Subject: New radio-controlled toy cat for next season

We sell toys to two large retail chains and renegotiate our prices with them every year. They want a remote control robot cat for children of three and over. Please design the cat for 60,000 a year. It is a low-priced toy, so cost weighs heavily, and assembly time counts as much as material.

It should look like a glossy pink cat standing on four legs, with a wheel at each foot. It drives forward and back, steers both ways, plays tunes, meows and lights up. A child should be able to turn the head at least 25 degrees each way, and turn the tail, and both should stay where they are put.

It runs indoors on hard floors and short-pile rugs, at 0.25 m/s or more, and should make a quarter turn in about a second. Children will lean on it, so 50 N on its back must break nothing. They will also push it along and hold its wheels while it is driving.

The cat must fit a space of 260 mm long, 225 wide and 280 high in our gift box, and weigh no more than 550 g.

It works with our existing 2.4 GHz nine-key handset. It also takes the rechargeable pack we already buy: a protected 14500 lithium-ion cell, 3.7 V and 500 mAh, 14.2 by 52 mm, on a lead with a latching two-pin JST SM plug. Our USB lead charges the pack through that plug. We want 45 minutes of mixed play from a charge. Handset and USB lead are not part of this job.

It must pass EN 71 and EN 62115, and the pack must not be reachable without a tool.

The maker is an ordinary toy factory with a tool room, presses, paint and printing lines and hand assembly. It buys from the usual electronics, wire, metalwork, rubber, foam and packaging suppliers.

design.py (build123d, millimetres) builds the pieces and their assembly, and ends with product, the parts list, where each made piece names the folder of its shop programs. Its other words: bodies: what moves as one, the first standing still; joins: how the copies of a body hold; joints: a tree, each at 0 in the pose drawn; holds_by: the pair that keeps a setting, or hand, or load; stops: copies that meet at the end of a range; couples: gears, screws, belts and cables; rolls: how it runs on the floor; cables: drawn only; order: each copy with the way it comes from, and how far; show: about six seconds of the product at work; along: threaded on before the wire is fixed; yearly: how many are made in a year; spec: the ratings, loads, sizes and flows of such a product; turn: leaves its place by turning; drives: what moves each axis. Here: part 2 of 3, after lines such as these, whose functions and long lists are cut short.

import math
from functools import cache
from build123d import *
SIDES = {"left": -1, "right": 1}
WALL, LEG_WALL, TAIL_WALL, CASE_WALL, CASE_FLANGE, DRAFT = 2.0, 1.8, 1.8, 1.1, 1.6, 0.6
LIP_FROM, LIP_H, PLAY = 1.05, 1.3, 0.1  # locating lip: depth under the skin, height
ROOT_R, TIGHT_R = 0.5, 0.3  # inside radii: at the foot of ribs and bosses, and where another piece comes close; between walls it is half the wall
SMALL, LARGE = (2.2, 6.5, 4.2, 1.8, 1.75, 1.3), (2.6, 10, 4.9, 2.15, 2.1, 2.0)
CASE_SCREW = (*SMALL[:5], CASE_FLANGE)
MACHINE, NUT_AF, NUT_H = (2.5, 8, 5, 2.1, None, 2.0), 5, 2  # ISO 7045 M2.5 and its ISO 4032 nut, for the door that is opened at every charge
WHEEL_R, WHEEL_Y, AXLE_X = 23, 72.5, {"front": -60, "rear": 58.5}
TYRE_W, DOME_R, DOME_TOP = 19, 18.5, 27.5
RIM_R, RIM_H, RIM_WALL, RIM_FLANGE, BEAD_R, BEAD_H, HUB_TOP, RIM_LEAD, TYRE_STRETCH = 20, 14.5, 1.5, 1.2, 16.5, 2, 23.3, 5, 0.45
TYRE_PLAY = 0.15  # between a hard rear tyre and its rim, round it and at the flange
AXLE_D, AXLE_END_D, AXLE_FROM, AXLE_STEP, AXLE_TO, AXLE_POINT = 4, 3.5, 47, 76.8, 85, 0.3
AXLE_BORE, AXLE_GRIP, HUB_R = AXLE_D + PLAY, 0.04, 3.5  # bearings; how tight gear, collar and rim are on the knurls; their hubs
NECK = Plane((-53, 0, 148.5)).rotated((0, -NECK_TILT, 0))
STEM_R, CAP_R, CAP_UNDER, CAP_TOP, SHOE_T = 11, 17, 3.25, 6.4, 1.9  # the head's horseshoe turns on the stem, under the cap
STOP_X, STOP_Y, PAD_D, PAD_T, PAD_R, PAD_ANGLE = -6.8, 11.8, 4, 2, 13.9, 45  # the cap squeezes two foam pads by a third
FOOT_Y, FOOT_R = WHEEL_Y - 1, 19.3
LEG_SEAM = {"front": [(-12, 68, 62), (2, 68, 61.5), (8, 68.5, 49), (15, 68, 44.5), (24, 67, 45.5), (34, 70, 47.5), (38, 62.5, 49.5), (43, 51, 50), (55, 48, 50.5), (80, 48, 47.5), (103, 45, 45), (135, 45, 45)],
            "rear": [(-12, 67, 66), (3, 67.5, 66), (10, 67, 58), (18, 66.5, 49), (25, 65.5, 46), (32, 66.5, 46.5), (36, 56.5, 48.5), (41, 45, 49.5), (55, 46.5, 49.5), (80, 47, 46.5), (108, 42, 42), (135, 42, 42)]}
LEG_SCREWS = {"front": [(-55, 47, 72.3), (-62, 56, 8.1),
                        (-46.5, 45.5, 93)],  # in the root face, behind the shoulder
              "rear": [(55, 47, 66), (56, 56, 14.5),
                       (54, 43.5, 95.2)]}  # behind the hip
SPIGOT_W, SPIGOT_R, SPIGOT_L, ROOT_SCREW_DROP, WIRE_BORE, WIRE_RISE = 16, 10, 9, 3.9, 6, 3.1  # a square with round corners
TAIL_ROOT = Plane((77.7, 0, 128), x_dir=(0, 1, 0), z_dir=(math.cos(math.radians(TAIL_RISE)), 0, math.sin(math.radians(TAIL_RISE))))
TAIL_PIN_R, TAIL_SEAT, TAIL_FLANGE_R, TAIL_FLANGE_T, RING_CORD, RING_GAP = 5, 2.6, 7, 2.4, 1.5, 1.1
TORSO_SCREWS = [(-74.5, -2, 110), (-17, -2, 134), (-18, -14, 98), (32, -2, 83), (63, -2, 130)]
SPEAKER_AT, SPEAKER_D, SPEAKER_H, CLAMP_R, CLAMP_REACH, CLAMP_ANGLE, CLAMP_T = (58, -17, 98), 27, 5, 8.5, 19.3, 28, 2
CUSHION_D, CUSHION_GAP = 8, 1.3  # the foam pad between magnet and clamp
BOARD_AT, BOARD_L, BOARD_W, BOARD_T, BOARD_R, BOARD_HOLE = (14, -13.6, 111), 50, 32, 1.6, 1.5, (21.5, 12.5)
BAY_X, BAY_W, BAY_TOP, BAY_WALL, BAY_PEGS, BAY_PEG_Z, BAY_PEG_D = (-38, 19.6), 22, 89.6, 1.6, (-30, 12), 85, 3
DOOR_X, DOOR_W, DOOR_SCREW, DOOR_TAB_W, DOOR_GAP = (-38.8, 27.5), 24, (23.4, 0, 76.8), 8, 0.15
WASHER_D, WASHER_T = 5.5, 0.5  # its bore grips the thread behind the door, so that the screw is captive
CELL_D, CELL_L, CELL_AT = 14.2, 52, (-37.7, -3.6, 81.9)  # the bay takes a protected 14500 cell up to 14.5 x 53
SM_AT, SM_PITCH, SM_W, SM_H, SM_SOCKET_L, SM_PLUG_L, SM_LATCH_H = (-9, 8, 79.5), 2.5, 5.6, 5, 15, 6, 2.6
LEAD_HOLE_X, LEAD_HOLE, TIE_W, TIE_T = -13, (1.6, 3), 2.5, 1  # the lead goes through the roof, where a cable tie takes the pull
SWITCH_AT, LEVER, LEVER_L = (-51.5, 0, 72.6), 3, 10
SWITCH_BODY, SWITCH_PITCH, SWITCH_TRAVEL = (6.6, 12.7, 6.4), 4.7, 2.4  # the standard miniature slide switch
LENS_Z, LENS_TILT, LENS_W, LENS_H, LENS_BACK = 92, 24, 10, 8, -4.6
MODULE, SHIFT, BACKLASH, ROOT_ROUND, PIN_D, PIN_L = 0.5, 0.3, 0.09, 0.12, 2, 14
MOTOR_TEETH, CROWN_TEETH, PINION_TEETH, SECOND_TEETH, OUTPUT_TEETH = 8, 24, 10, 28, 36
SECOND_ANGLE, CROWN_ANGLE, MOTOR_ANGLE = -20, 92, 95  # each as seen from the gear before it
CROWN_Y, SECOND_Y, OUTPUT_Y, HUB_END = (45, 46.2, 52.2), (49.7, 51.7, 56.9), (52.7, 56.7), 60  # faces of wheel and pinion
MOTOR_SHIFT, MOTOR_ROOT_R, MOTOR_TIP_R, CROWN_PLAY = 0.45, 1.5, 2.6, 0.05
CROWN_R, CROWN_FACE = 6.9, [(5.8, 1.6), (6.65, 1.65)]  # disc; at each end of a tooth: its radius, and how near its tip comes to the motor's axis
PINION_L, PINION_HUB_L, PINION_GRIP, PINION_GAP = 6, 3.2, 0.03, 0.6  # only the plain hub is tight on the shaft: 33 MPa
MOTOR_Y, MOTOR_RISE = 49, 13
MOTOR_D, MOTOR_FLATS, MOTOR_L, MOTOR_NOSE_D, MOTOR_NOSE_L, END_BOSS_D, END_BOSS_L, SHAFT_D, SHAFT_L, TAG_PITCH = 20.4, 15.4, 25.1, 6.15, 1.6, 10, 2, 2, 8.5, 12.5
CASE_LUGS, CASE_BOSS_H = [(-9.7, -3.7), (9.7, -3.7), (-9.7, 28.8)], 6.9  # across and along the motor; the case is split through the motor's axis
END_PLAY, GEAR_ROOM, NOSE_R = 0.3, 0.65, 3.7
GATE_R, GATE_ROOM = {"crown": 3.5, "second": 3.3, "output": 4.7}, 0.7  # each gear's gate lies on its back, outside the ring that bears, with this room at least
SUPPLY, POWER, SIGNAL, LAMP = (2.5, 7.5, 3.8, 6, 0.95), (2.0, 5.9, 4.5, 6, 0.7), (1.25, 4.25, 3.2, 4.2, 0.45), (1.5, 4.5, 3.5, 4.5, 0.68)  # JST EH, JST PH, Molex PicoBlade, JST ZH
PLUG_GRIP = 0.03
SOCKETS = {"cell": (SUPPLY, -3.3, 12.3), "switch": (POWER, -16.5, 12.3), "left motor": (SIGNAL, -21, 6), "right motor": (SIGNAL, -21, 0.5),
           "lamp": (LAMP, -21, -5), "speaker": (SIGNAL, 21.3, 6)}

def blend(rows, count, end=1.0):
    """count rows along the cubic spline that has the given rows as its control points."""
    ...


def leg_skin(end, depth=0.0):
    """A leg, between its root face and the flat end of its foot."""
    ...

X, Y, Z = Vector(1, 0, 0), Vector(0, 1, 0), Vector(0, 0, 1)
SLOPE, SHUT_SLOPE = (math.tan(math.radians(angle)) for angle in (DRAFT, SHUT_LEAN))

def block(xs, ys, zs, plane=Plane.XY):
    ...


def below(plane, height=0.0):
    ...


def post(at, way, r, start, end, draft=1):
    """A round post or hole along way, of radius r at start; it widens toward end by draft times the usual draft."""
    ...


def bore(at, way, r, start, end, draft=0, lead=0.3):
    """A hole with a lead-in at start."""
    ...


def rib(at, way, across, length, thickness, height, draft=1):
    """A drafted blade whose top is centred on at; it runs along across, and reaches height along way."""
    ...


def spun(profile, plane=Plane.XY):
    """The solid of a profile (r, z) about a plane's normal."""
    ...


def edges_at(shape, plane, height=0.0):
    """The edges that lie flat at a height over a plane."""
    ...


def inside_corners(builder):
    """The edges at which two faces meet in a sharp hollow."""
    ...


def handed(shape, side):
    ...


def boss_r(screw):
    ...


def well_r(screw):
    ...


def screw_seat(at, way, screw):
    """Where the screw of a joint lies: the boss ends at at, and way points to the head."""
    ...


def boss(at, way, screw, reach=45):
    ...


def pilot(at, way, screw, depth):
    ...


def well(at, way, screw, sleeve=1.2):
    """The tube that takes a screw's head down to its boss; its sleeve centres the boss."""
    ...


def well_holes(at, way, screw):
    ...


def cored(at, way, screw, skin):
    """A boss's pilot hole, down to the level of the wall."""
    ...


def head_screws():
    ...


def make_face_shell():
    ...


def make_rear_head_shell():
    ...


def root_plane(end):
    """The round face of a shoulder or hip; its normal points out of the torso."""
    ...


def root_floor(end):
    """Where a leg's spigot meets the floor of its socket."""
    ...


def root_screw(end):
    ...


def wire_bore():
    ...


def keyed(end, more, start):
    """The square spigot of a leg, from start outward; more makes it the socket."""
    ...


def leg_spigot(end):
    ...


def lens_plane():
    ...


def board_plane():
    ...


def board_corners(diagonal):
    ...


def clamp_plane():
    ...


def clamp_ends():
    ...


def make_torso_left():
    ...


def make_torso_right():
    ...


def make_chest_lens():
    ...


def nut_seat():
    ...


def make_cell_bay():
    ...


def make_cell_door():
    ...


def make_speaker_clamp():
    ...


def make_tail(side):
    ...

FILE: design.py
# ================================================================ drive
def nose_bore(at, way):
    """The axle's outer bearing, for 142 rpm and 1.5 N: it bears next to the wheel, and widens inward."""
    start = HUB_END + END_PLAY
    return bore(at, way, AXLE_BORE / 2 + SLOPE * (FOOT_Y - start), start, FOOT_Y + 1, -1)


def toward(angle, length=1):
    return Vector(length * math.cos(math.radians(angle)), 0, length * math.sin(math.radians(angle)))


OUTPUT_AT = Vector(AXLE_X["front"], 0, WHEEL_R)
SECOND_AT = OUTPUT_AT + toward(SECOND_ANGLE, MODULE * (OUTPUT_TEETH + PINION_TEETH) / 2)
CROWN_AT = SECOND_AT + toward(CROWN_ANGLE, MODULE * (SECOND_TEETH + PINION_TEETH) / 2)
MOTOR = Plane(CROWN_AT + toward(MOTOR_ANGLE, MOTOR_RISE) + Y * MOTOR_Y, x_dir=toward(MOTOR_ANGLE - 90), z_dir=toward(MOTOR_ANGLE))  # front face; z runs up the can
PIN_FROM = {"crown": CROWN_Y[0] - 2.4, "second": SECOND_Y[0] - 3.4}
CASE_LUGS_AT = [MOTOR.from_local_coords((u, 0, w)) for u, w in CASE_LUGS]
CASE_END = AXLE_FROM - 0.3  # of the axle's inner bearing, which is open, so that an anvil can back the axle


def meshing(driver_turn, driver_teeth, teeth, angle):
    """The turn of a gear that stands at that angle from its driver, with its teeth in the driver's gaps."""
    return angle + 180 - (0.5 - (angle - driver_turn) * driver_teeth / 360) * 360 / teeth


SECOND_TURN = meshing(MOTOR_ANGLE, PINION_TEETH, SECOND_TEETH, CROWN_ANGLE + 180)
OUTPUT_TURN = meshing(SECOND_TURN, PINION_TEETH, OUTPUT_TEETH, SECOND_ANGLE + 180)


def half_tooth(teeth, shift, r):
    """Half the angle that a 20 degree involute tooth takes at radius r."""
    pressure = math.radians(20)
    involute = lambda a: math.tan(a) - a
    thickness = MODULE * (math.pi / 2 + 2 * shift * math.tan(pressure)) - BACKLASH
    return thickness / (MODULE * teeth) + involute(pressure) - involute(math.acos(min(MODULE * teeth / 2 * math.cos(pressure) / r, 1)))


def toothed(teeth, shift, z0, z1, addendum=0.95, radii=None):
    """Involute teeth with round roots; radii: of root and tip, if they are not the usual ones."""
    pitch = MODULE * teeth / 2
    root, tip = radii or (pitch + MODULE * (shift - 1.25), pitch + MODULE * (shift + addendum))
    foot = root + ROOT_ROUND
    start = max(foot, pitch * math.cos(math.radians(20)))
    point = lambda r, a: Vector(r * math.cos(a), r * math.sin(a), z0)
    step, edges = 2 * math.pi / teeth, []
    for k in range(teeth):
        flank = lambda r, s, on=0: point(r, (k + on) * step + s * half_tooth(teeth, shift, r))
        for s in (-1, 1):
            edges.append(Edge.make_three_point_arc(*(flank(r, s) for r in (start, (start + tip) / 2, tip))))
            if start > foot:
                edges.append(Edge.make_line(flank(foot, s), flank(start, s)))
        edges += [Edge.make_line(flank(tip, -1), flank(tip, 1)), Edge.make_three_point_arc(flank(foot, 1), point(root, (k + 0.5) * step), flank(foot, -1, 1))]
    return Solid.extrude(Face(Wire(edges)), Z * (z1 - z0))


@cache
def make_motor_pinion():
    teeth_end = PINION_L - PINION_HUB_L
    with BuildPart() as pinion:
        add(toothed(MOTOR_TEETH, MOTOR_SHIFT, 0, teeth_end, radii=(MOTOR_ROOT_R, MOTOR_TIP_R)))
        add(post((0, 0, 0), Z, MOTOR_TIP_R + 0.05, teeth_end, PINION_L))
        add([bore((0, 0, 0), Z, (SHAFT_D - PINION_GRIP) / 2, PINION_L, 0), post((0, 0, 0), Z, SHAFT_D / 2, 0, teeth_end, 0)], mode=Mode.SUBTRACT)
    return pinion.part


@cache
def make_crown_gear():
    back, face, end = CROWN_Y
    sections = []
    for radius, reach in CROWN_FACE:  # at each radius a tooth is the rack that rolls with the motor's pinion
        r = radius * MOTOR_TEETH / CROWN_TEETH
        slope = math.tan(math.acos(MODULE * MOTOR_TEETH / 2 * math.cos(math.radians(20)) / r))
        half = lambda z: r * (math.pi / MOTOR_TEETH - half_tooth(MOTOR_TEETH, MOTOR_SHIFT, r)) + (MOTOR_Y - r - z) * slope - BACKLASH / 2
        sections.append(Wire.make_polygon([(radius, s * half(z), z) for s, z in ((-1, face - 0.02), (1, face - 0.02), (1, MOTOR_Y - reach), (-1, MOTOR_Y - reach))]))
    tooth = Solid.make_loft(sections, ruled=True)
    with BuildPart() as gear:
        add(post((0, 0, 0), Z, CROWN_R, back, face, 0))
        with PolarLocations(0, CROWN_TEETH):
            add(tooth)
        add(toothed(PINION_TEETH, SHIFT, face, end, 0.9))
        add(bore((0, 0, 0), Z, (PIN_D + PLAY) / 2, back, end, lead=0.2), mode=Mode.SUBTRACT)
    return gear.part


@cache
def make_second_gear():
    back, face, end = SECOND_Y
    with BuildPart() as gear:
        add([toothed(SECOND_TEETH, -SHIFT, back, face), toothed(PINION_TEETH, SHIFT, face, end, 0.9)])
        add(bore((0, 0, 0), Z, (PIN_D + PLAY) / 2, back, end, lead=0.2), mode=Mode.SUBTRACT)
    return gear.part


@cache
def make_output_gear():
    web = OUTPUT_Y[0] + 1.8
    with BuildPart() as gear:
        add([toothed(OUTPUT_TEETH, -SHIFT, *OUTPUT_Y), post((0, 0, 0), Z, HUB_R, OUTPUT_Y[1], HUB_END, -1)])
        add(spun([(HUB_R + 0.2, OUTPUT_Y[1]), (HUB_R + 0.4, web), (6.6, web), (6.8, OUTPUT_Y[1])]), mode=Mode.SUBTRACT)
        add(bore((0, 0, 0), Z, (AXLE_D - AXLE_GRIP) / 2, HUB_END, OUTPUT_Y[0]), mode=Mode.SUBTRACT)
    return gear.part


def gear_room(teeth):
    return MODULE * teeth / 2 + GEAR_ROOM


def case_rooms(more, way):
    """The rooms of gears and motor in the inner (way -1) or outer (way 1) case half, grown by more."""
    crown = (CROWN_AT, CROWN_R + 0.4, CROWN_Y[0] + END_PLAY - GATE_ROOM if way < 0 else CROWN_Y[2])
    cups = [crown] if way < 0 else [crown, (SECOND_AT, gear_room(SECOND_TEETH), CROWN_Y[2]), (SECOND_AT, gear_room(PINION_TEETH) + 0.4, SECOND_Y[2]),
                                    (OUTPUT_AT, gear_room(OUTPUT_TEETH), SECOND_Y[2]), (OUTPUT_AT, HUB_R + 0.4, HUB_END)]
    pinion = rib(MOTOR.offset(-MOTOR_NOSE_L - 3).origin, Y * way, MOTOR.x_dir, 6.8 + 2 * more, 6 + 2 * more, abs(crown[2] - MOTOR_Y) + END_PLAY + more, -1)
    can = post(MOTOR.origin, MOTOR.z_dir, MOTOR_D / 2 + PLAY + more, -5, 35, 0)
    flat = rib(MOTOR.offset(MOTOR_L / 2).origin, Y * way, MOTOR.x_dir, 30, MOTOR_L + 0.4 + 2 * more, MOTOR_FLATS / 2 + PLAY + more, -1)
    return [*(post(at, Y, r + more, MOTOR_Y, y + way * (END_PLAY + more), -1) for at, r, y in cups), pinion, (can & flat).solid()]


def rounded_rooms(way):
    """The rooms with round corners; behind the motor, whose end cap has a sharp edge, the radius is small."""
    *cups, pinion, motor = case_rooms(0, way)
    deep = lambda edges: [edge for edge in edges if abs(edge.center().Y - MOTOR_Y) > PLAY]
    for end, radius in ((0, CASE_WALL / 2), (-1, TIGHT_R)):
        motor = motor.fillet(radius, deep(motor.faces().sort_by(Axis(MOTOR.origin, MOTOR.z_dir))[end].edges()))
    return [*(cup.fillet(CASE_WALL / 2, deep(cup.edges().filter_by(GeomType.CIRCLE))) for cup in cups), pinion.fillet(CASE_WALL / 2, deep(pinion.edges())), motor]


def end_notch(way, more=0.0):
    """Passes the motor's end boss and tags."""
    return rib(MOTOR.from_local_coords((0, -way, MOTOR_L + 0.75)), Y * way, MOTOR.x_dir, TAG_PITCH + 2.2 + 2 * more, 2.4 + 2 * more, END_BOSS_D / 2 + 1.3 + more, -SHUT_SLOPE / SLOPE)


def nose_seat():
    return post(MOTOR.origin, MOTOR.z_dir, MOTOR_NOSE_D / 2 + 0.025, 0.5, -MOTOR_NOSE_L - 0.5, 0)


def case_flange(way):
    """The plate at the split: it runs across the neck between motor and gears, and ties the lugs to both."""
    (u, front), _, (_, back) = CASE_LUGS
    width = 2 * boss_r(SMALL) + 0.6
    with BuildPart() as flange:
        with BuildSketch(Plane(MOTOR.origin, x_dir=MOTOR.x_dir, z_dir=-Y)):
            with Locations((0, front + 0.4)):
                RectangleRounded(width - 2 * u, width + 0.8, width / 2 - 0.1)
            with Locations((0, front)):
                Rectangle(width / 2 - u, 8, align=Align.MAX)
            with Locations((u, back - 2)):
                SlotCenterToCenter(4, width, rotation=90)
        extrude(amount=-way * CASE_FLANGE)
    return flange.part


@cache
def make_case_inner(side):
    thrust = CROWN_Y[0] - CROWN_PLAY
    with BuildPart() as case:
        add([*case_rooms(CASE_WALL, -1), case_flange(-1)])
        add([post(at, Y, gear_room(teeth) + CASE_WALL, MOTOR_Y, MOTOR_Y - CASE_WALL, -1) for at, teeth in ((OUTPUT_AT, OUTPUT_TEETH), (SECOND_AT, SECOND_TEETH))])
        fillet([edge for edge in inside_corners(case) if edge.center().Y < MOTOR_Y - CASE_WALL + PLAY], TIGHT_R)  # the screws' heads come close
        add([post(CROWN_AT, Y, PIN_D + 0.1, MOTOR_Y - 0.5, PIN_FROM["crown"] - 1, -1), post(OUTPUT_AT, Y, HUB_R + 0.1, MOTOR_Y - 0.5, OUTPUT_Y[0] - END_PLAY, -1)])
        fillet(case.edges(Select.NEW), ROOT_R)
        add([post(SECOND_AT, Y, PIN_D + 0.1, MOTOR_Y - 0.5, PIN_FROM["second"] - 1, -1), post(OUTPUT_AT, Y, HUB_R + 0.1, MOTOR_Y - 0.5, CASE_END, -1)])
        add([*rounded_rooms(-1), end_notch(-1), nose_seat()], mode=Mode.SUBTRACT)
        add(post(SECOND_AT, Y, PIN_D, MOTOR_Y - 0.5, SECOND_Y[0] - END_PLAY, 0))
        # a boss at its centre and a pad behind the mesh take the thrust of the crown's teeth
        add([post(at, Y, r, thrust, thrust - 1, 0) for at, r in ((CROWN_AT, PIN_D + 0.2), (CROWN_AT + MOTOR.z_dir * CROWN_FACE[0][0], 1))])
        add([bore(CROWN_AT, Y, PIN_D / 2, thrust, PIN_FROM["crown"]), bore(SECOND_AT, Y, PIN_D / 2, SECOND_Y[0] - END_PLAY, PIN_FROM["second"]),
             bore(OUTPUT_AT, Y, AXLE_BORE / 2, OUTPUT_Y[0] - END_PLAY, CASE_END - 1), *(post(at, Y, SMALL[0] / 2 + 0.15, 1, -CASE_FLANGE - 1, 0) for at in CASE_LUGS_AT)], mode=Mode.SUBTRACT)
    return handed(case.part, side)


@cache
def make_case_outer(side):
    shoulder = HUB_END + END_PLAY + CASE_WALL
    with BuildPart() as case:
        add([*case_rooms(CASE_WALL, 1), post(SECOND_AT, Y, PIN_D + 0.1, SECOND_Y[2], PIN_FROM["second"] + PIN_L + 1.1, -1),
             post(CROWN_AT, Y, PIN_D + 0.1, CROWN_Y[2], PIN_FROM["crown"] + PIN_L + 1.1, -1)])
        fillet([edge for edge in inside_corners(case) if edge.center().Y < SECOND_Y[2] + 1 or len(edge.vertices()) == 1], CASE_WALL / 2)
        add([case_flange(1), post(OUTPUT_AT, Y, NOSE_R, shoulder, FOOT_Y, -1)])
        fillet([edge for edge in inside_corners(case) if edge.center().Y > HUB_END], TIGHT_R)  # the nose's root lies in the lead-in of the leg's bore
        # each screw boss is joined to the motor's cover by a web, and the one over the axle to the gear cover too
        add([post(at, Y, boss_r(SMALL), CASE_BOSS_H, 0) for at in CASE_LUGS_AT])
        for at, reach in zip([*CASE_LUGS_AT, CASE_LUGS_AT[0]], (*(-math.copysign(3.5, w) for _, w in CASE_LUGS), -4)):
            add(rib(at + MOTOR.z_dir * reach / 2, Y, MOTOR.x_dir, 4, abs(reach), CASE_BOSS_H, -1))
        add([*rounded_rooms(1), end_notch(1), nose_seat()], mode=Mode.SUBTRACT)
        add([bore(CROWN_AT, Y, PIN_D / 2, CROWN_Y[2] + END_PLAY, PIN_FROM["crown"] + PIN_L + PLAY), bore(SECOND_AT, Y, PIN_D / 2, SECOND_Y[2] + END_PLAY, PIN_FROM["second"] + PIN_L + PLAY),
             nose_bore(OUTPUT_AT, Y), *(pilot(at, -Y, SMALL, CASE_BOSS_H - 0.9) for at in CASE_LUGS_AT)], mode=Mode.SUBTRACT)
    return handed(case.part, side)


def axle_profile():
    """Radius and height of each corner."""
    r, end_r = AXLE_D / 2, AXLE_END_D / 2
    return [(0, AXLE_FROM), (r - AXLE_POINT, AXLE_FROM), (r, AXLE_FROM + AXLE_POINT), (r, AXLE_STEP), (end_r, AXLE_STEP + 2 * (r - end_r)),
            (end_r, AXLE_TO - AXLE_POINT), (end_r - AXLE_POINT, AXLE_TO), (0, AXLE_TO)]


@cache
def make_axle():
    with BuildPart() as axle:
        with BuildSketch(Plane.XZ):
            Polygon(*axle_profile(), align=None)
        revolve(axis=Axis.Z)
    return axle.part


@cache
def make_axle_block():
    shoulder = HUB_END + END_PLAY + CASE_WALL
    with BuildPart() as bush:
        add([post((0, 0, 0), Z, NOSE_R + 1.3, HUB_END + END_PLAY, shoulder, 0), post((0, 0, 0), Z, NOSE_R, shoulder, FOOT_Y, -1)])
        add(nose_bore((0, 0, 0), Z), mode=Mode.SUBTRACT)
    return bush.part


@cache
def make_axle_collar():
    with BuildPart() as ring:
        add(post((0, 0, 0), Z, HUB_R + 0.2, OUTPUT_Y[0], HUB_END, -1))
        add(bore((0, 0, 0), Z, (AXLE_D - AXLE_GRIP) / 2, HUB_END, OUTPUT_Y[0]), mode=Mode.SUBTRACT)
    return ring.part


# ================================================================ legs
def leg_outside(end, shift=0.0):
    """All that lies outboard of a leg's seam."""
    x = AXLE_X[end]
    line = lambda u, ya, yb: ya + (yb - ya) * (u + 20) / 50 + shift
    return Solid.make_loft([Wire.make_polygon([(x - 45, line(-45, ya, yb), z), (x + 50, line(50, ya, yb), z), (x + 50, 110, z), (x - 45, 110, z)])
                            for z, ya, yb in blend(LEG_SEAM[end], 46)])


@cache
def leg_hull(end):
    return leg_skin(end) - leg_skin(end, LEG_WALL)


def axle_point(end):
    return Vector(AXLE_X[end], 0, WHEEL_R)


@cache
def outer_leg(end):
    shoulder = HUB_END + END_PLAY + CASE_WALL
    with BuildPart() as shell:
        add(leg_hull(end) & leg_outside(end))
        add(post(axle_point(end), Y, NOSE_R + 1.6, shoulder, FOOT_Y - 1))
        fillet(edges_at(shell.part, Plane(Y * FOOT_Y, z_dir=Y), -LEG_WALL), LEG_WALL / 2)
        add([boss(at, -Y, SMALL) & leg_skin(end, 1.0) for at in LEG_SCREWS[end]])
        fillet([edge for edge in shell.edges(Select.NEW) if edge.center().Z > WHEEL_R], ROOT_R)  # the foot's boss runs into the rounds of its floor
        add([bore(axle_point(end), Y, NOSE_R + PLAY / 2, shoulder, FOOT_Y + 1, -1), *(cored(at, -Y, SMALL, leg_skin(end, LEG_WALL)) for at in LEG_SCREWS[end])], mode=Mode.SUBTRACT)
    return shell.part

@cache
def inner_leg(end):
    fittings = [well(at, -Y, SMALL) for at in LEG_SCREWS[end]]
    if end == "front":  # ribs beside the motor hold the drive
        fittings += [rib(MOTOR.from_local_coords((s * (MOTOR_D / 2 + CASE_WALL + 5.25), -1.3, 14)), -Y, MOTOR.x_dir, 10, 1.2, 14) for s in (-1, 1)]
    tube_end = CASE_END - PLAY if end == "front" else OUTPUT_Y[0] - END_PLAY  # the tube backs the gear case, or is the rear axle's inner bearing
    fittings.append(post(axle_point(end), Y, HUB_R - 0.2, tube_end, 30))
    with BuildPart() as shell:
        add(leg_hull(end) - leg_outside(end))
        add([f & leg_skin(end, 1.0) for f in fittings])
        add(leg_spigot(end))
        add(keyed(end, -LEG_WALL, LEG_WALL) & below(root_plane(end), LEG_WALL + 1), mode=Mode.SUBTRACT)
        add(post(root_screw(end), Y, boss_r(LARGE) + 0.2, 1, LARGE[1], -1))
        add([pilot(root_screw(end), -Y, LARGE, LARGE[1] + 1), *(hole for at in LEG_SCREWS[end] for hole in well_holes(at, -Y, SMALL))], mode=Mode.SUBTRACT)
        add(cored(axle_point(end) + Y * tube_end, Y, (0, 0, 0, 0, AXLE_BORE + 12 * SLOPE), leg_skin(end, LEG_WALL)), mode=Mode.SUBTRACT)
        if end == "front":
            add(wire_bore(), mode=Mode.SUBTRACT)
    return shell.part


def make_outer_leg_shell(end, side):
    return handed(outer_leg(end), side)


def make_inner_leg_shell(end, side):
    return handed(inner_leg(end), side)


# ================================================================ wheels
def tyre_ring(bore_r, back):
    crown, lip = (back + TYRE_W) / 2, DOME_R + 0.2
    with BuildPart() as tyre:
        with BuildSketch(Plane.XZ) as section:
            with BuildLine():
                ThreePointArc((WHEEL_R - 0.8, back), (WHEEL_R, crown), (WHEEL_R - 0.8, TYRE_W))
                Polyline((WHEEL_R - 0.8, TYRE_W), (20.6, TYRE_W), (20.3, TYRE_W - 0.5), (20, TYRE_W), (lip, TYRE_W), (lip, TYRE_W - 0.5),
                         (DOME_R + GATE_ROOM, TYRE_W - 1.1), (DOME_R + GATE_ROOM, RIM_H + BEAD_H),  # a groove behind the lip takes the dome's gate
                         (BEAD_R, RIM_H + BEAD_H), (BEAD_R, RIM_H), (bore_r - 0.2, RIM_H), (bore_r, back), (WHEEL_R - 0.8, back))
            make_face()
            fillet(section.vertices().group_by(Axis.X)[-1], 1.1)
        revolve(axis=Axis.Z)
    return tyre.part


@cache
def make_tyre():
    """A driven front tyre: soft, and stretched onto its rim."""
    return tyre_ring(RIM_R - TYRE_STRETCH, RIM_FLANGE)


@cache
def make_rear_tyre():
    """Hard and slick, so that the front tyres can drag it sideways in a turn. It slips onto its rim, and the dome holds its bead."""
    return tyre_ring(RIM_R + TYRE_PLAY, RIM_FLANGE + TYRE_PLAY)


@cache
def make_wheel_rim():
    web, hub_r = RIM_H - RIM_WALL, HUB_R
    with BuildPart() as rim:
        with BuildSketch(Plane.XZ) as section:
            Polygon((0, 0), (hub_r, 0), (hub_r + 0.15, web), (RIM_R - RIM_WALL - 0.2, web), (RIM_R - RIM_WALL, 0), (RIM_R + 1, 0), (RIM_R + 1, RIM_FLANGE), (RIM_R, RIM_FLANGE), (RIM_R - 0.2, RIM_H - 0.5),
                    (RIM_R - 0.7, RIM_H), (boss_r(SMALL) + 0.1, RIM_H), (boss_r(SMALL), HUB_TOP), (0, HUB_TOP), align=None)
            fillet(section.vertices().filter_by_position(Axis.Y, RIM_H, RIM_H).sort_by(Axis.X)[0], RIM_WALL / 2)
        revolve(axis=Axis.Z)
        with PolarLocations(0, 6):
            add(rib((RIM_R / 2 + 0.8, 0, 5), Z, X, RIM_R - hub_r - 0.6, 1.1, web - 4.5))
        fillet([*rim.edges(Select.NEW), *edges_at(rim.part, Plane.XY, web)], RIM_WALL / 2)
        add([bore((0, 0, 0), Z, AXLE_BORE / 2 + 0.02, 0, RIM_LEAD, -1), post((0, 0, 0), Z, (AXLE_END_D - AXLE_GRIP) / 2, 0, AXLE_TO - WHEEL_Y, 0), pilot((0, 0, HUB_TOP), Z, SMALL, 8.5)], mode=Mode.SUBTRACT)
    return rim.part


def dome_body(depth=0.0):
    rise = DOME_TOP - TYRE_W
    radius = (DOME_R ** 2 + rise ** 2) / (2 * rise)
    return Solid.make_sphere(radius - depth, Plane((0, 0, DOME_TOP - radius))) & post((0, 0, 0), Z, DOME_R - depth, RIM_H + BEAD_H - depth, DOME_TOP + 1, -1)


@cache
def make_hub_dome():
    with BuildPart() as dome:
        add(dome_body())
        add(dome_body(1.6), mode=Mode.SUBTRACT)
        add(post((0, 0, HUB_TOP), Z, well_r(SMALL) + 1.1, -1.5, 3.2))
        add(well_holes((0, 0, HUB_TOP), Z, SMALL), mode=Mode.SUBTRACT)
    return dome.part


# ================================================================ board and bought parts
def socket_pins(name):
    (pitch, *_), x, y = SOCKETS[name]
    return [(x + s * pitch / 2, y) for s in (-1, 1)]


@cache
def make_main_board():
    with BuildPart() as board:
        with BuildSketch():
            RectangleRounded(BOARD_L, BOARD_W, BOARD_R)
            with Locations(*((s * BOARD_HOLE[0], s * BOARD_HOLE[1]) for s in (-1, 1))):
                Circle(SMALL[0] / 2 + 0.15, mode=Mode.SUBTRACT)
            for name, (kind, _, _) in SOCKETS.items():
                with Locations(*socket_pins(name)):
                    Circle(kind[4] / 2 + 0.025, mode=Mode.SUBTRACT)
        extrude(amount=BOARD_T)
    return board.part


@cache
def make_screw(screw):
    d, length, head, height = screw[:4]
    tip_r, point = (d / 2 - 0.3, 0.3) if screw == MACHINE else (0.1 * d, 0.8 * d)
    with BuildPart() as part:
        add(spun([(0, -length), (tip_r, -length), (d / 2, point - length), (d / 2, 0), (head / 2, 0), (head / 2, 0.58 * height), (head / 3, height), (0, height)]))
        with BuildSketch(Plane.XY.offset(height)):
            Rectangle(0.55 * head, 0.14 * head)
            Rectangle(0.14 * head, 0.55 * head)
        extrude(amount=-0.55 * height, mode=Mode.SUBTRACT)
    return part.part


@cache
def make_nut():
    with BuildPart() as nut:
        with BuildSketch():
            RegularPolygon(NUT_AF / 2, 6, major_radius=False, rotation=30)
            Circle(MACHINE[0] / 2, mode=Mode.SUBTRACT)
        extrude(amount=NUT_H)
    return nut.part


@cache
def make_retaining_washer():
    with BuildPart() as washer:
        with BuildSketch():
            Circle(WASHER_D / 2)
            Circle(MACHINE[0] / 2, mode=Mode.SUBTRACT)  # at the thread's major diameter
        extrude(amount=WASHER_T)
    return washer.part


@cache
def make_gear_pin():
    with BuildPart() as pin:
        Cylinder(PIN_D / 2, PIN_L, align=(Align.CENTER, Align.CENTER, Align.MIN))
        chamfer(pin.edges().filter_by(GeomType.CIRCLE), 0.2)
    return pin.part


@cache
def make_motor():
    with BuildPart() as can:
        with BuildSketch():
            Circle(MOTOR_D / 2)
            Rectangle(MOTOR_D + 1, MOTOR_FLATS, mode=Mode.INTERSECT)
        extrude(amount=MOTOR_L)
        fillet(can.edges().group_by(Axis.Z)[0], 1)
        add([post((0, 0, 0), Z, MOTOR_NOSE_D / 2, -MOTOR_NOSE_L, 0, 0), post((0, 0, 0), Z, END_BOSS_D / 2, MOTOR_L, MOTOR_L + END_BOSS_L, 0)])
        with Locations(*((s * TAG_PITCH / 2, 0, MOTOR_L + 1) for s in (-1, 1))):
            Box(0.4, 1.8, 2.2)
        add(post((0, 0, 0), Z, SHAFT_D / 2 + 0.03, -MOTOR_NOSE_L, MOTOR_L, 0), mode=Mode.SUBTRACT)
    return can.part


@cache
def make_motor_shaft():
    with BuildPart() as shaft:
        add(post((0, 0, 0), Z, SHAFT_D / 2, -SHAFT_L, MOTOR_L - PLAY, 0))
        chamfer(shaft.edges().filter_by(GeomType.CIRCLE), 0.2)
    return shaft.part


@cache
def make_cell():
    with BuildPart() as cell:
        Cylinder(CELL_D / 2, CELL_L, align=(Align.CENTER, Align.CENTER, Align.MIN))
        fillet(cell.edges().filter_by(GeomType.CIRCLE), 0.6)
    return cell.part


@cache
def make_switch():
    w, length, h = SWITCH_BODY
    with BuildPart() as body:
        Box(w, length, h, align=(Align.CENTER, Align.CENTER, Align.MIN))
        Box(LEVER + PLAY, LEVER + SWITCH_TRAVEL, 2.5, align=(Align.CENTER, Align.CENTER, Align.MIN), mode=Mode.SUBTRACT)
        with Locations((0, 0, h + 2)), GridLocations(1, SWITCH_PITCH, 1, 3):
            Box(2, 0.8, 4)  # solder lugs
    return body.part


@cache
def make_switch_lever():
    with BuildPart() as lever:
        with Locations((0, 0, 2.45)):
            Box(LEVER, LEVER, LEVER_L + 2.45, align=(Align.CENTER, Align.CENTER, Align.MAX))
        chamfer(lever.edges().group_by(Axis.Z)[0], 0.3)
    return lever.part


@cache
def make_speaker():
    r = SPEAKER_D / 2
    with BuildPart() as speaker:
        add(spun([(0, 1.2), (4, 1.5), (r - 1.5, 0.4), (r - 1.5, 0), (r, 0), (r, 2), (r - 2, 2.4), (7, 2.8), (7, SPEAKER_H), (0, SPEAKER_H)]))
        with Locations((0, 10.5, 2.7)):
            Box(7, 2.5, 0.8)  # solder tags
    return speaker.part


@cache
def make_lamp():
    with BuildPart() as led:
        add(post((0, 0, 0), Z, 1.5, 1, 5.15, 0))
        fillet(led.edges().sort_by(Axis.Z)[-1], 1.4)
        add([post((0, 0, 0), Z, 1.9, 0, 1, 0), *(block((u - 0.25, u + 0.25), (-0.25, 0.25), (-4, 0)) for u in (-1.25, 1.25))])
    return led.part


@cache
def make_socket(kind):
    pitch, length, width, height, pin = kind
    with BuildPart() as socket:
        Box(length, width, height, align=(Align.CENTER, Align.CENTER, Align.MIN))
        with BuildSketch(Plane.XY.offset(1)):
            Rectangle(length - 1, width - 1)
            with Locations((0, width / 2)):
                Rectangle(1.1, 2)  # keyway
        extrude(amount=height, mode=Mode.SUBTRACT)
        add([post((s * pitch / 2, 0, 0), Z, pin / 2, 0, -2.8, 0) for s in (-1, 1)])
    return socket.part


@cache
def make_plug(kind):
    _, length, width, height, _ = kind
    with BuildPart() as plug:
        with BuildSketch(Plane.XY.offset(1)):
            Rectangle(length - 1 + PLUG_GRIP, width - 1 + PLUG_GRIP)
            with Locations((0, width / 2 - 0.5)):
                Rectangle(1, 1)  # key
        extrude(amount=height - 1)
        with Locations((0, 0, height + 0.6)):
            Box(length - 0.1, width - 0.1, 1.2)
    return plug.part


@cache
def make_cell_socket():
    """Its wires leave at x = 0; the plug's latch hooks behind the barb on top."""
    with BuildPart() as socket:
        Box(SM_SOCKET_L, SM_W, SM_H, align=(Align.MIN, Align.CENTER, Align.CENTER))
        with BuildSketch(Plane.YZ.offset(SM_SOCKET_L)):
            Rectangle(SM_W - 1.2, SM_H - 1.2)
        extrude(amount=-SM_PLUG_L, mode=Mode.SUBTRACT)
        with BuildSketch(Plane.XZ), Locations((SM_SOCKET_L, SM_H / 2)):
            Polygon((-3, 0), (-0.8, 0), (-3, 0.8), align=None)
        extrude(amount=1.2, both=True)
    return socket.part


@cache
def make_cell_plug():
    """Its shoulder lies at x = 0. A thumb on the tail of the latch rocks the hook clear."""
    with BuildPart() as plug:
        Box(SM_PLUG_L, SM_W, SM_H, align=(Align.MIN, Align.CENTER, Align.CENTER))
        with BuildSketch(Plane.YZ):
            Rectangle(SM_W - 1.2 - PLAY, SM_H - 1.2 - PLAY)
        extrude(amount=PLAY - SM_PLUG_L)
        with BuildSketch(Plane.XZ), Locations((0, SM_H / 2)):
            Polygon((0.4, 0), (1.2, 0), (1.2, 1.1), (4.2, SM_LATCH_H - 0.8), (4.2, SM_LATCH_H), (0.8, 1.8), (-5, 1.8), (-5, 1), (-3.7, 0.15), (-3.05, 0.15), (-3.05, 1), (0.4, 1), align=None)
        extrude(amount=1.6, both=True)
    return plug.part


@cache
def make_cable_tie():
    """Drawn tight round a pair of wires, with its tail cut off."""
    with BuildPart() as tie:
        with BuildSketch():
            SlotOverall(2.5 + 2 * TIE_T, 1.3 + 2 * TIE_T, rotation=90)
            with Locations((0, -4)):
                Rectangle(4, 4.5)
            SlotOverall(2.5, 1.3, rotation=90, mode=Mode.SUBTRACT)
        extrude(amount=TIE_W)
    return tie.part


@cache
def make_foam_pad(diameter):
    with BuildPart() as pad:
        Cylinder(diameter / 2, PAD_T, align=(Align.CENTER, Align.CENTER, Align.MIN))
    return pad.part


@cache
def make_tail_ring():
    with BuildPart() as ring:
        Torus(TAIL_PIN_R + RING_CORD / 2, RING_CORD / 2)
    return ring.part


# ================================================================ where things lie
CORNERS = [(end, side) for end in AXLE_X for side in SIDES]  # wheels and legs are numbered in this order


def sided(point, side):
    point = Vector(point)
    return Vector(point.X, point.Y * SIDES[side], point.Z)


def across(at, side, y=0.0, turn=0.0):
    """The place of a round piece whose axis points outward from at."""
    return Plane(sided(Vector(at) + Y * y, side), x_dir=toward(turn), z_dir=Y * SIDES[side]).location


def motor_place(side, height=0.0, turn=0.0):
    return Plane(sided(MOTOR.offset(height).origin, side), x_dir=MOTOR.x_dir, z_dir=MOTOR.z_dir).location * Rot(Z=turn)


def socket_place(name):
    return board_plane().location * Pos(*SOCKETS[name][1:], BOARD_T)


def speaker_place():
    return Plane(SPEAKER_AT, x_dir=clamp_plane().x_dir * -1, z_dir=Y).location


def lamp_place():
    return lens_plane().offset(LENS_BACK - 1).location


def at_place(place, *point):
    return (place * Pos(*point)).position


def plug_end(name, s, rise=8.0):
    """The corner from which wire s (-1 or 1) drops into a plug, and where it enters."""
    pitch, _, _, height, _ = SOCKETS[name][0]
    return [at_place(socket_place(name), s * pitch / 2, 0, height + 1.2 + h) for h in (rise, 0)]


def wire(corners, s, d=0.9):
    """A wire along straight runs, bent at each corner to 3.4 diameters; wire -1 of a pair is the red one."""
    corners = [Vector(p) for p in corners]
    ways = [(b - a).normalized() for a, b in zip(corners, corners[1:])]
    through = [(corners[0], ways[0])]
    for corner, before, after in zip(corners[1:], ways, ways[1:]):
        reach = max(3.4 * d * math.tan(math.radians(before.get_angle(after)) / 2), 1)
        through += [(corner - before * reach, before), (corner + after * reach, after)]
    return {"d": d, "finish": "red plastic" if s < 0 else "black plastic", "through": [["torso", list(p), list(w)] for p, w in (*through, (corners[-1], ways[-1]))]}


def motor_wire(side, s):
    """Up the leg and through the shoulder; the right one has a loop, so that its torso half can be laid aside."""
    tag, hole = (MOTOR.from_local_coords((s * TAG_PITCH / 2, 0, MOTOR_L + h)) for h in (2.1, 10)), root_floor("front") + Vector(s * 0.7, 0, WIRE_RISE)
    leg = [*tag, (-52.5 + s, 48.5, 94), hole + Y * (SPIGOT_L + 8.5)]
    arrive = plug_end(f"{side} motor", s, 10 + 1.5 * SIDES[side] + 0.6 * s)
    loop = [(hole.X, 18 - 0.6 * s, hole.Z), *(Vector(p) + Vector(-s, -s, -s) * 0.6 for p in ((-10, 18, 122), (25, 14, 122), (25, 6, 111)))]
    return wire([*(sided(p, side) for p in leg), *(loop if side == "right" else [(hole.X, arrive[0].Y, hole.Z)]), *arrive], s)


def cell_wires(s):
    """The cell's own lead to its plug; and the lead from the socket, folded in the bay so that the pair comes 35 mm out of the belly, through the roof to the board."""
    end, socket = Vector(CELL_AT) + Vector(CELL_L, -0.55 * s, 0), Vector(SM_AT) + Y * s * SM_PITCH / 2
    plug, turn, fold, y = socket + X * (SM_SOCKET_L + SM_PLUG_L), end.X + 4 + 0.55 * s, BAY_X[0] + 3, SM_AT[1] + 0.6 * s
    entry = plug_end("cell", s)[1]
    slack = [(LEAD_HOLE_X, socket.Y, socket.Z), (LEAD_HOLE_X - 8, y, socket.Z - 2.5), (fold, y, socket.Z - 2.5), (fold, y, BAY_TOP - 4.2), (LEAD_HOLE_X, y, BAY_TOP - 4.2)]
    return [wire([end, (turn, end.Y, end.Z), (turn, plug.Y, plug.Z), plug], s),
            wire([socket, *slack, (LEAD_HOLE_X, y, entry.Z), (entry.X, y, entry.Z), entry], s, 1.1)]


def switch_wire(s):
    pin = Vector(SWITCH_AT) + Vector(0, (s - 1) * SWITCH_PITCH / 2, SWITCH_BODY[2] + 4)
    arrive = plug_end("switch", s, 5.6 + 0.7 * s)
    return wire([pin, (pin.X, pin.Y, 92.6), (-12, arrive[0].Y, 92.6), *arrive], s, 1.1)


def lamp_wire(s):
    lead = [at_place(lamp_place(), 1.25 * s, 0, -h) for h in (4, 12)]
    arrive = plug_end("lamp", s, 6 + 0.6 * s)
    return wire([*lead, (-45, arrive[0].Y, arrive[0].Z), *arrive], -s, 0.8)


def speaker_wire(s):
    tag = [at_place(speaker_place(), 2.5 * s, 10.5, h) for h in (3.1, 17 + 0.6 * s)]
    return wire([*tag, *plug_end("speaker", s, 6.6 + 0.6 * s)], s, 0.8)


if __name__ == "__main__":
    small, large = make_screw(SMALL), make_screw(LARGE)
    wheels = [across(axle_point(end), side, WHEEL_Y) for end, side in CORNERS]
    assembly = Compound(children=[
        Location() * make_torso_left(),  # Torso left-1
        Location() * make_torso_right(),  # Torso right-1
        *[screw_seat(at, Y, LARGE) * large for at in TORSO_SCREWS],  # Torso screw
        lens_plane().location * make_chest_lens(),  # Chest lens-1
        lamp_place() * make_lamp(),  # Chest lamp-1
        Location() * make_face_shell(),  # Face shell-1
        Location() * make_rear_head_shell(),  # Rear head shell-1
        *[screw_seat(at, X, screw) * small for at, screw in head_screws()[:2]],  # Ear screw
        *[screw_seat(at, X, screw) * large for at, screw in head_screws()[2:]],  # Head screw
        *[NECK.location * Rot(Z=s * PAD_ANGLE) * Pos(PAD_R, 0, SHOE_T) * make_foam_pad(PAD_D) for s in (-1, 1)],  # Friction pad
        Location() * make_tail("left"),  # Tail left-1
        Location() * make_tail("right"),  # Tail right-1
        TAIL_ROOT.offset(-TAIL_SEAT - RING_GAP / 2).location * make_tail_ring(),  # Tail ring-1
        Location() * make_outer_leg_shell("front", "left"),  # Front left outer leg-1
        Location() * make_inner_leg_shell("front", "left"),  # Front left inner leg-1
        Location() * make_outer_leg_shell("front", "right"),  # Front right outer leg-1
        Location() * make_inner_leg_shell("front", "right"),  # Front right inner leg-1
        Location() * make_outer_leg_shell("rear", "left"),  # Rear left outer leg-1
        Location() * make_inner_leg_shell("rear", "left"),  # Rear left inner leg-1
        Location() * make_outer_leg_shell("rear", "right"),  # Rear right outer leg-1
        Location() * make_inner_leg_shell("rear", "right"),  # Rear right inner leg-1
        *[screw_seat(sided(at, side), -Y * SIDES[side], SMALL) * small for end, side in CORNERS for at in LEG_SCREWS[end]],  # Leg screw
        *[screw_seat(sided(root_screw(end), side), -Y * SIDES[side], LARGE) * large for end, side in CORNERS],  # Root screw
        Location() * make_case_inner("left"),  # Left inner gear case-1
        Location() * make_case_outer("left"),  # Left outer gear case-1
        Location() * make_case_inner("right"),  # Right inner gear case-1
        Location() * make_case_outer("right"),  # Right outer gear case-1
        *[screw_seat(sided(at, side), -Y * SIDES[side], CASE_SCREW) * small for side in SIDES for at in CASE_LUGS_AT],  # Case screw
        *[motor_place(side) * make_motor() for side in SIDES],  # Motor
        *[motor_place(side) * make_motor_shaft() for side in SIDES],  # Motor shaft
        *[motor_place(side, -MOTOR_NOSE_L - PINION_GAP - PINION_L, 180 / MOTOR_TEETH) * make_motor_pinion() for side in SIDES],  # Motor pinion
        *[across(CROWN_AT, side, turn=MOTOR_ANGLE) * make_crown_gear() for side in SIDES],  # Crown gear
        *[across(SECOND_AT, side, turn=SECOND_TURN) * make_second_gear() for side in SIDES],  # Second gear
        *[across(OUTPUT_AT, side, turn=OUTPUT_TURN) * make_output_gear() for side in SIDES],  # Output gear
        *[across(at, side, PIN_FROM[gear]) * make_gear_pin() for side in SIDES for gear, at in (("crown", CROWN_AT), ("second", SECOND_AT))],  # Gear pin
        *[across(axle_point(end), side) * make_axle() for end, side in CORNERS],  # Axle
        *[across(axle_point("rear"), side) * make_axle_block() for side in SIDES],  # Axle block
        *[across(axle_point("rear"), side) * make_axle_collar() for side in SIDES],  # Axle collar
        *[place * make_wheel_rim() for place in wheels],  # Wheel rim
        *[place * make_tyre() for place in wheels[:2]],  # Tyre
        *[place * make_rear_tyre() for place in wheels[2:]],  # Rear tyre
        *[place * make_hub_dome() for place in wheels],  # Hub dome
        *[place * screw_seat((0, 0, HUB_TOP), Z, SMALL) * small for place in wheels],  # Dome screw
        Location() * make_cell_bay(),  # Cell bay-1
        Location() * make_cell_door(),  # Cell door-1
        screw_seat(DOOR_SCREW, -Z, MACHINE) * make_screw(MACHINE),  # Door screw-1
        Pos(nut_seat()) * make_nut(),  # Door nut-1
        Pos(DOOR_SCREW) * make_retaining_washer(),  # Retaining washer-1
        Plane(CELL_AT, z_dir=X).location * make_cell(),  # Cell-1
        Pos(SM_AT) * make_cell_socket(),  # Cell socket-1
        Pos(SM_AT) * Pos(X=SM_SOCKET_L) * make_cell_plug(),  # Cell plug-1
        Pos(LEAD_HOLE_X, SM_AT[1], BAY_TOP + BAY_WALL) * make_cable_tie(),  # Cable tie-1
        Pos(SWITCH_AT) * make_switch(),  # Switch-1
        Pos(SWITCH_AT) * Pos(Y=-SWITCH_TRAVEL / 2) * make_switch_lever(),  # Switch lever-1
        speaker_place() * make_speaker(),  # Speaker-1
        speaker_place() * Pos(Z=SPEAKER_H) * make_foam_pad(CUSHION_D),  # Speaker pad-1
        clamp_plane().location * make_speaker_clamp(),  # Speaker clamp-1
        *[screw_seat(at, Y, LARGE) * large for at in clamp_ends()],  # Clamp screw
        board_plane().location * make_main_board(),  # Main board-1
        *[Plane(at + Y * BOARD_T, z_dir=Y).location * small for at in board_corners(1)],  # Board screw
        socket_place("cell") * make_socket(SUPPLY),  # Supply socket-1
        socket_place("cell") * make_plug(SUPPLY),  # Supply plug-1
        socket_place("switch") * make_socket(POWER),  # Power socket-1
        socket_place("switch") * make_plug(POWER),  # Power plug-1
        *[socket_place(name) * make_socket(SIGNAL) for name in SOCKETS if SOCKETS[name][0] == SIGNAL],  # Small socket
        *[socket_place(name) * make_plug(SIGNAL) for name in SOCKETS if SOCKETS[name][0] == SIGNAL],  # Small plug
        socket_place("lamp") * make_socket(LAMP),  # Lamp socket-1
        socket_place("lamp") * make_plug(LAMP),  # Lamp plug-1
    ])


# ================================================================ product
PINK, DARK_PINK = "#fbbfc9 plastic", "#dc85a0 plastic"
MOTOR_NAME = f"flat 130 brushed DC motor 3.7 V 4400 rpm, 0.65 A stall, with knurled shaft {SHAFT_D} x {SHAFT_L} and suppression capacitors"
SM_NAME = "JST SM 2-pin latching wire-to-wire connector pair 3 A"
SWITCH_NAME = "miniature slide switch SPDT 3 A with solder lugs, lever 3 x 3 x 10"
STAGES = [-OUTPUT_TEETH / PINION_TEETH, -SECOND_TEETH / PINION_TEETH, CROWN_TEETH / MOTOR_TEETH]
WHEELS = [f"{end} {side} wheel" for end, side in CORNERS]
TYRES = [f"{name}-{n}" for name in ("Tyre", "Rear tyre") for n in (1, 2)]


def made(name, material="ABS", finish=PINK):
    return {name: {"folder": name.lower().replace(" ", "_"), "material": material, "finish": finish}}


def copies(name, *numbers):
    return [f"{name}-{n}" for n in numbers]


def connectors(half):
    """The board's sockets, or their plugs."""
    return [f"Supply {half}-1", f"Power {half}-1", *copies(f"Small {half}", 1, 2, 3), f"Lamp {half}-1"]


def put(names, way=None, travel=30):
    return {"put": [names] if isinstance(names, str) else names, **({"from": list(way), "travel": travel} if way else {})}


def drive_steps(n, side):
    """Gears, pins and bearings get a dab of plastic grease before the case is closed; it is not drawn"""
    out, name = Y * SIDES[side], side.capitalize()
    return [{"group": f"{side} motor", "steps": [put([f"Motor-{n}", f"Motor shaft-{n}"]), put(f"Motor pinion-{n}", -MOTOR.z_dir, 10)]},
            {"group": f"{side} front axle", "steps": [put(f"Axle-{n}"), put(f"Output gear-{n}", -out, 16)]},
            {"group": f"{side} drive", "steps": [put(f"{name} inner gear case-1"), put(copies("Gear pin", 2 * n - 1, 2 * n), out), put(f"Crown gear-{n}", out), put(f"@{side} motor", out),
                                                 put(f"Second gear-{n}", out), put(f"@{side} front axle", out), put(f"{name} outer gear case-1", out, 40),
                                                 put(copies("Case screw", 3 * n - 2, 3 * n - 1, 3 * n), -out, 15)]}]


def leg_steps(n, end, side):
    """The wheel is pressed on while the inner shell is still off, with the axle's inner end on the anvil."""
    out, name = Y * SIDES[side], f"{end.capitalize()} {side}"
    if end == "front":
        before, inside = drive_steps(n, side), [put(f"@{side} drive", -out, 40)]
    else:
        before = [{"group": f"{side} rear axle", "steps": [put(f"Axle-{n}"), put(f"Axle collar-{n - 2}", -out, 16)]}]
        inside = [put(f"Axle block-{n - 2}", -out), put(f"@{side} rear axle", -out, 45)]
    return [*before, {"group": f"{end} {side} leg", "steps": [
        put(f"{name} outer leg-1"), *inside, put(f"Wheel rim-{n}", out, 20), put(TYRES[n - 1], out), put(f"Hub dome-{n}", out, 15), put(f"Dome screw-{n}", out, 15),
        put(f"{name} inner leg-1", -out, 45), put(copies("Leg screw", 3 * n - 2, 3 * n - 1, 3 * n), -out)]}]


def legs_on(side):
    out, n = Y * SIDES[side], 1 + list(SIDES).index(side)
    return [put(f"Torso {side}-1"), put(f"@front {side} leg", out), put(f"@rear {side} leg", out), put(copies("Root screw", n, n + 2), -out, 45)]


product = {
    "name": "Remote control robot cat",
    "yearly": 60000,
    "pieces": {
        **made("Torso left"), **made("Torso right"), **made("Face shell"), **made("Rear head shell"), **made("Tail left"), **made("Tail right"),
        **{k: v for end, side in CORNERS for half in ("outer", "inner") for k, v in made(f"{end.capitalize()} {side} {half} leg").items()},
        **{k: v for side in SIDES for half in ("outer", "inner") for k, v in made(f"{side.capitalize()} {half} gear case", finish="#e9e4d4 plastic").items()},
        **{k: v for name in ("Motor pinion", "Crown gear", "Second gear", "Output gear", "Axle block", "Axle collar") for k, v in made(name, "acetal (POM)", "white plastic").items()},
        **made("Chest lens", "PC", "clear"), **made("Cell bay"), **made("Cell door"), **made("Speaker clamp"),
        **made("Wheel rim", finish=DARK_PINK), **made("Tyre", "TPE", DARK_PINK), **made("Rear tyre", "HDPE", DARK_PINK), **made("Hub dome", finish="#ece8f3 plastic"),
        **made("Axle", "cold-heading steel C10C", "nickel"), **made("Main board", "FR4", "green plastic"),
        **{f"{name} screw": {"bought": f"TAPPING {SMALL[0]}x{SMALL[1]}"} for name in ("Ear", "Leg", "Case", "Dome", "Board")},
        **{f"{name} screw": {"bought": f"TAPPING {LARGE[0]}x{LARGE[1]}"} for name in ("Torso", "Head", "Clamp", "Root")},
        "Door screw": {"bought": f"ISO7045 M{MACHINE[0]}x{MACHINE[1]}"},
        "Door nut": {"bought": f"ISO4032 M{MACHINE[0]}"},
        "Retaining washer": {"bought": f"nylon retaining washer {WASHER_D} x {WASHER_T} for an M{MACHINE[0]} screw", "finish": "white plastic", "material": "PA6", "grams": 0.01},
        "Gear pin": {"bought": f"ISO2338 {PIN_D}x{PIN_L}"},
        "Motor": {"bought": MOTOR_NAME, "finish": "zinc steel", "material": "steel", "grams": 23},
        "Motor shaft": {"bought": MOTOR_NAME, "finish": "steel", "material": "steel", "grams": 0.8},
        "Cell": {"bought": "lithium-ion cell 14500 3.7 V 500 mAh with protection circuit, thermistor and lead", "finish": "#2b6fc4 plastic", "grams": 19},
        **{name: {"bought": SM_NAME, "finish": "black plastic", "material": "PA6", "grams": 0.4} for name in ("Cell socket", "Cell plug")},
        "Cable tie": {"bought": f"nylon cable tie {TIE_W} x 60", "finish": "white plastic", "material": "PA6", "grams": 0.1},
        "Switch": {"bought": SWITCH_NAME, "finish": "zinc steel", "grams": 0.8},
        "Switch lever": {"bought": SWITCH_NAME, "finish": "black plastic", "grams": 0.2},
        "Speaker": {"bought": "film cone speaker 27 mm 8 ohm 0.5 W", "finish": "zinc steel", "grams": 5},
        "Chest lamp": {"bought": "LED 3", "finish": "red plastic"},
        "Supply socket": {"bought": "JST EH 2-pin socket 3 A", "finish": "white plastic", "material": "PA6", "grams": 0.2},
        "Supply plug": {"bought": "JST EH 2-pin plug 3 A", "finish": "white plastic", "material": "PA6", "grams": 0.2},
        "Power socket": {"bought": "JST PH 2-pin socket 2 A", "finish": "white plastic", "material": "PA6", "grams": 0.15},
        "Power plug": {"bought": "JST PH 2-pin plug 2 A", "finish": "white plastic", "material": "PA6", "grams": 0.15},
        "Small socket": {"bought": "PicoBlade 2-pin socket 1 A", "finish": "white plastic", "material": "PA6", "grams": 0.06},
        "Small plug": {"bought": "PicoBlade 2-pin plug 1 A", "finish": "white plastic", "material": "PA6", "grams": 0.05},
        "Lamp socket": {"bought": "JST ZH 2-pin socket 1 A", "finish": "white plastic", "material": "PA6", "grams": 0.08},
        "Lamp plug": {"bought": "JST ZH 2-pin plug 1 A", "finish": "white plastic", "material": "PA6", "grams": 0.06},
        **{name: {"bought": f"self-adhesive EVA foam pad {d} x {PAD_T}", "finish": "black rubber", "material": "foam", "grams": 0.01} for name, d in (("Friction pad", PAD_D), ("Speaker pad", CUSHION_D))},
        "Tail ring": {"bought": f"ORING {2 * TAIL_PIN_R:g}x{RING_CORD}"},
    },
    "bodies": {
        "torso": ["Torso left-1"],
        "head": ["Face shell-1", "Rear head shell-1", *copies("Ear screw", 1, 2), *copies("Head screw", 1, 2), *copies("Friction pad", 1, 2)],
        "tail": ["Tail left-1", "Tail right-1", "Tail ring-1"],
        "switch lever": ["Switch lever-1"],
        **{name: [f"Axle-{n}", f"Wheel rim-{n}", TYRES[n - 1], f"Hub dome-{n}", f"Dome screw-{n}", f"Output gear-{n}" if n < 3 else f"Axle collar-{n - 2}"] for n, name in enumerate(WHEELS, 1)},
        **{f"{side} {name}": [f"{piece}-{n}" for piece in pieces] for n, side in enumerate(SIDES, 1)
           for name, pieces in (("second gear", ["Second gear"]), ("crown gear", ["Crown gear"]), ("rotor", ["Motor shaft", "Motor pinion"]))},
    },

    "joins": [
        ["Tail left-1", "Tail right-1", "glue"], ["Chest lamp-1", "Chest lens-1", "glue"], ["Speaker pad-1", "Speaker-1", "glue"],
        ["Door nut-1", "Cell bay-1", "press"], ["Cell plug-1", "Cell socket-1", "snap"],
        *([pad, "Rear head shell-1", "glue"] for pad in copies("Friction pad", 1, 2)),
        *([f"{a}-{n}", f"{b}-{n}", "press"] for a, b, count in (("Wheel rim", "Axle", 4), ("Tyre", "Wheel rim", 2), ("Output gear", "Axle", 2), ("Motor pinion", "Motor shaft", 2))
          for n in range(1, count + 1)),
        # a plug is kept by its contacts and a small bump, and pulls out by hand
        *([plug, socket, "press"] for plug, socket in zip(connectors("plug"), connectors("socket"))),
        *([f"Axle collar-{n}", f"Axle-{n + 2}", "press"] for n in (1, 2)),
        *([socket, "Main board-1", "solder"] for socket in connectors("socket")),
    ],
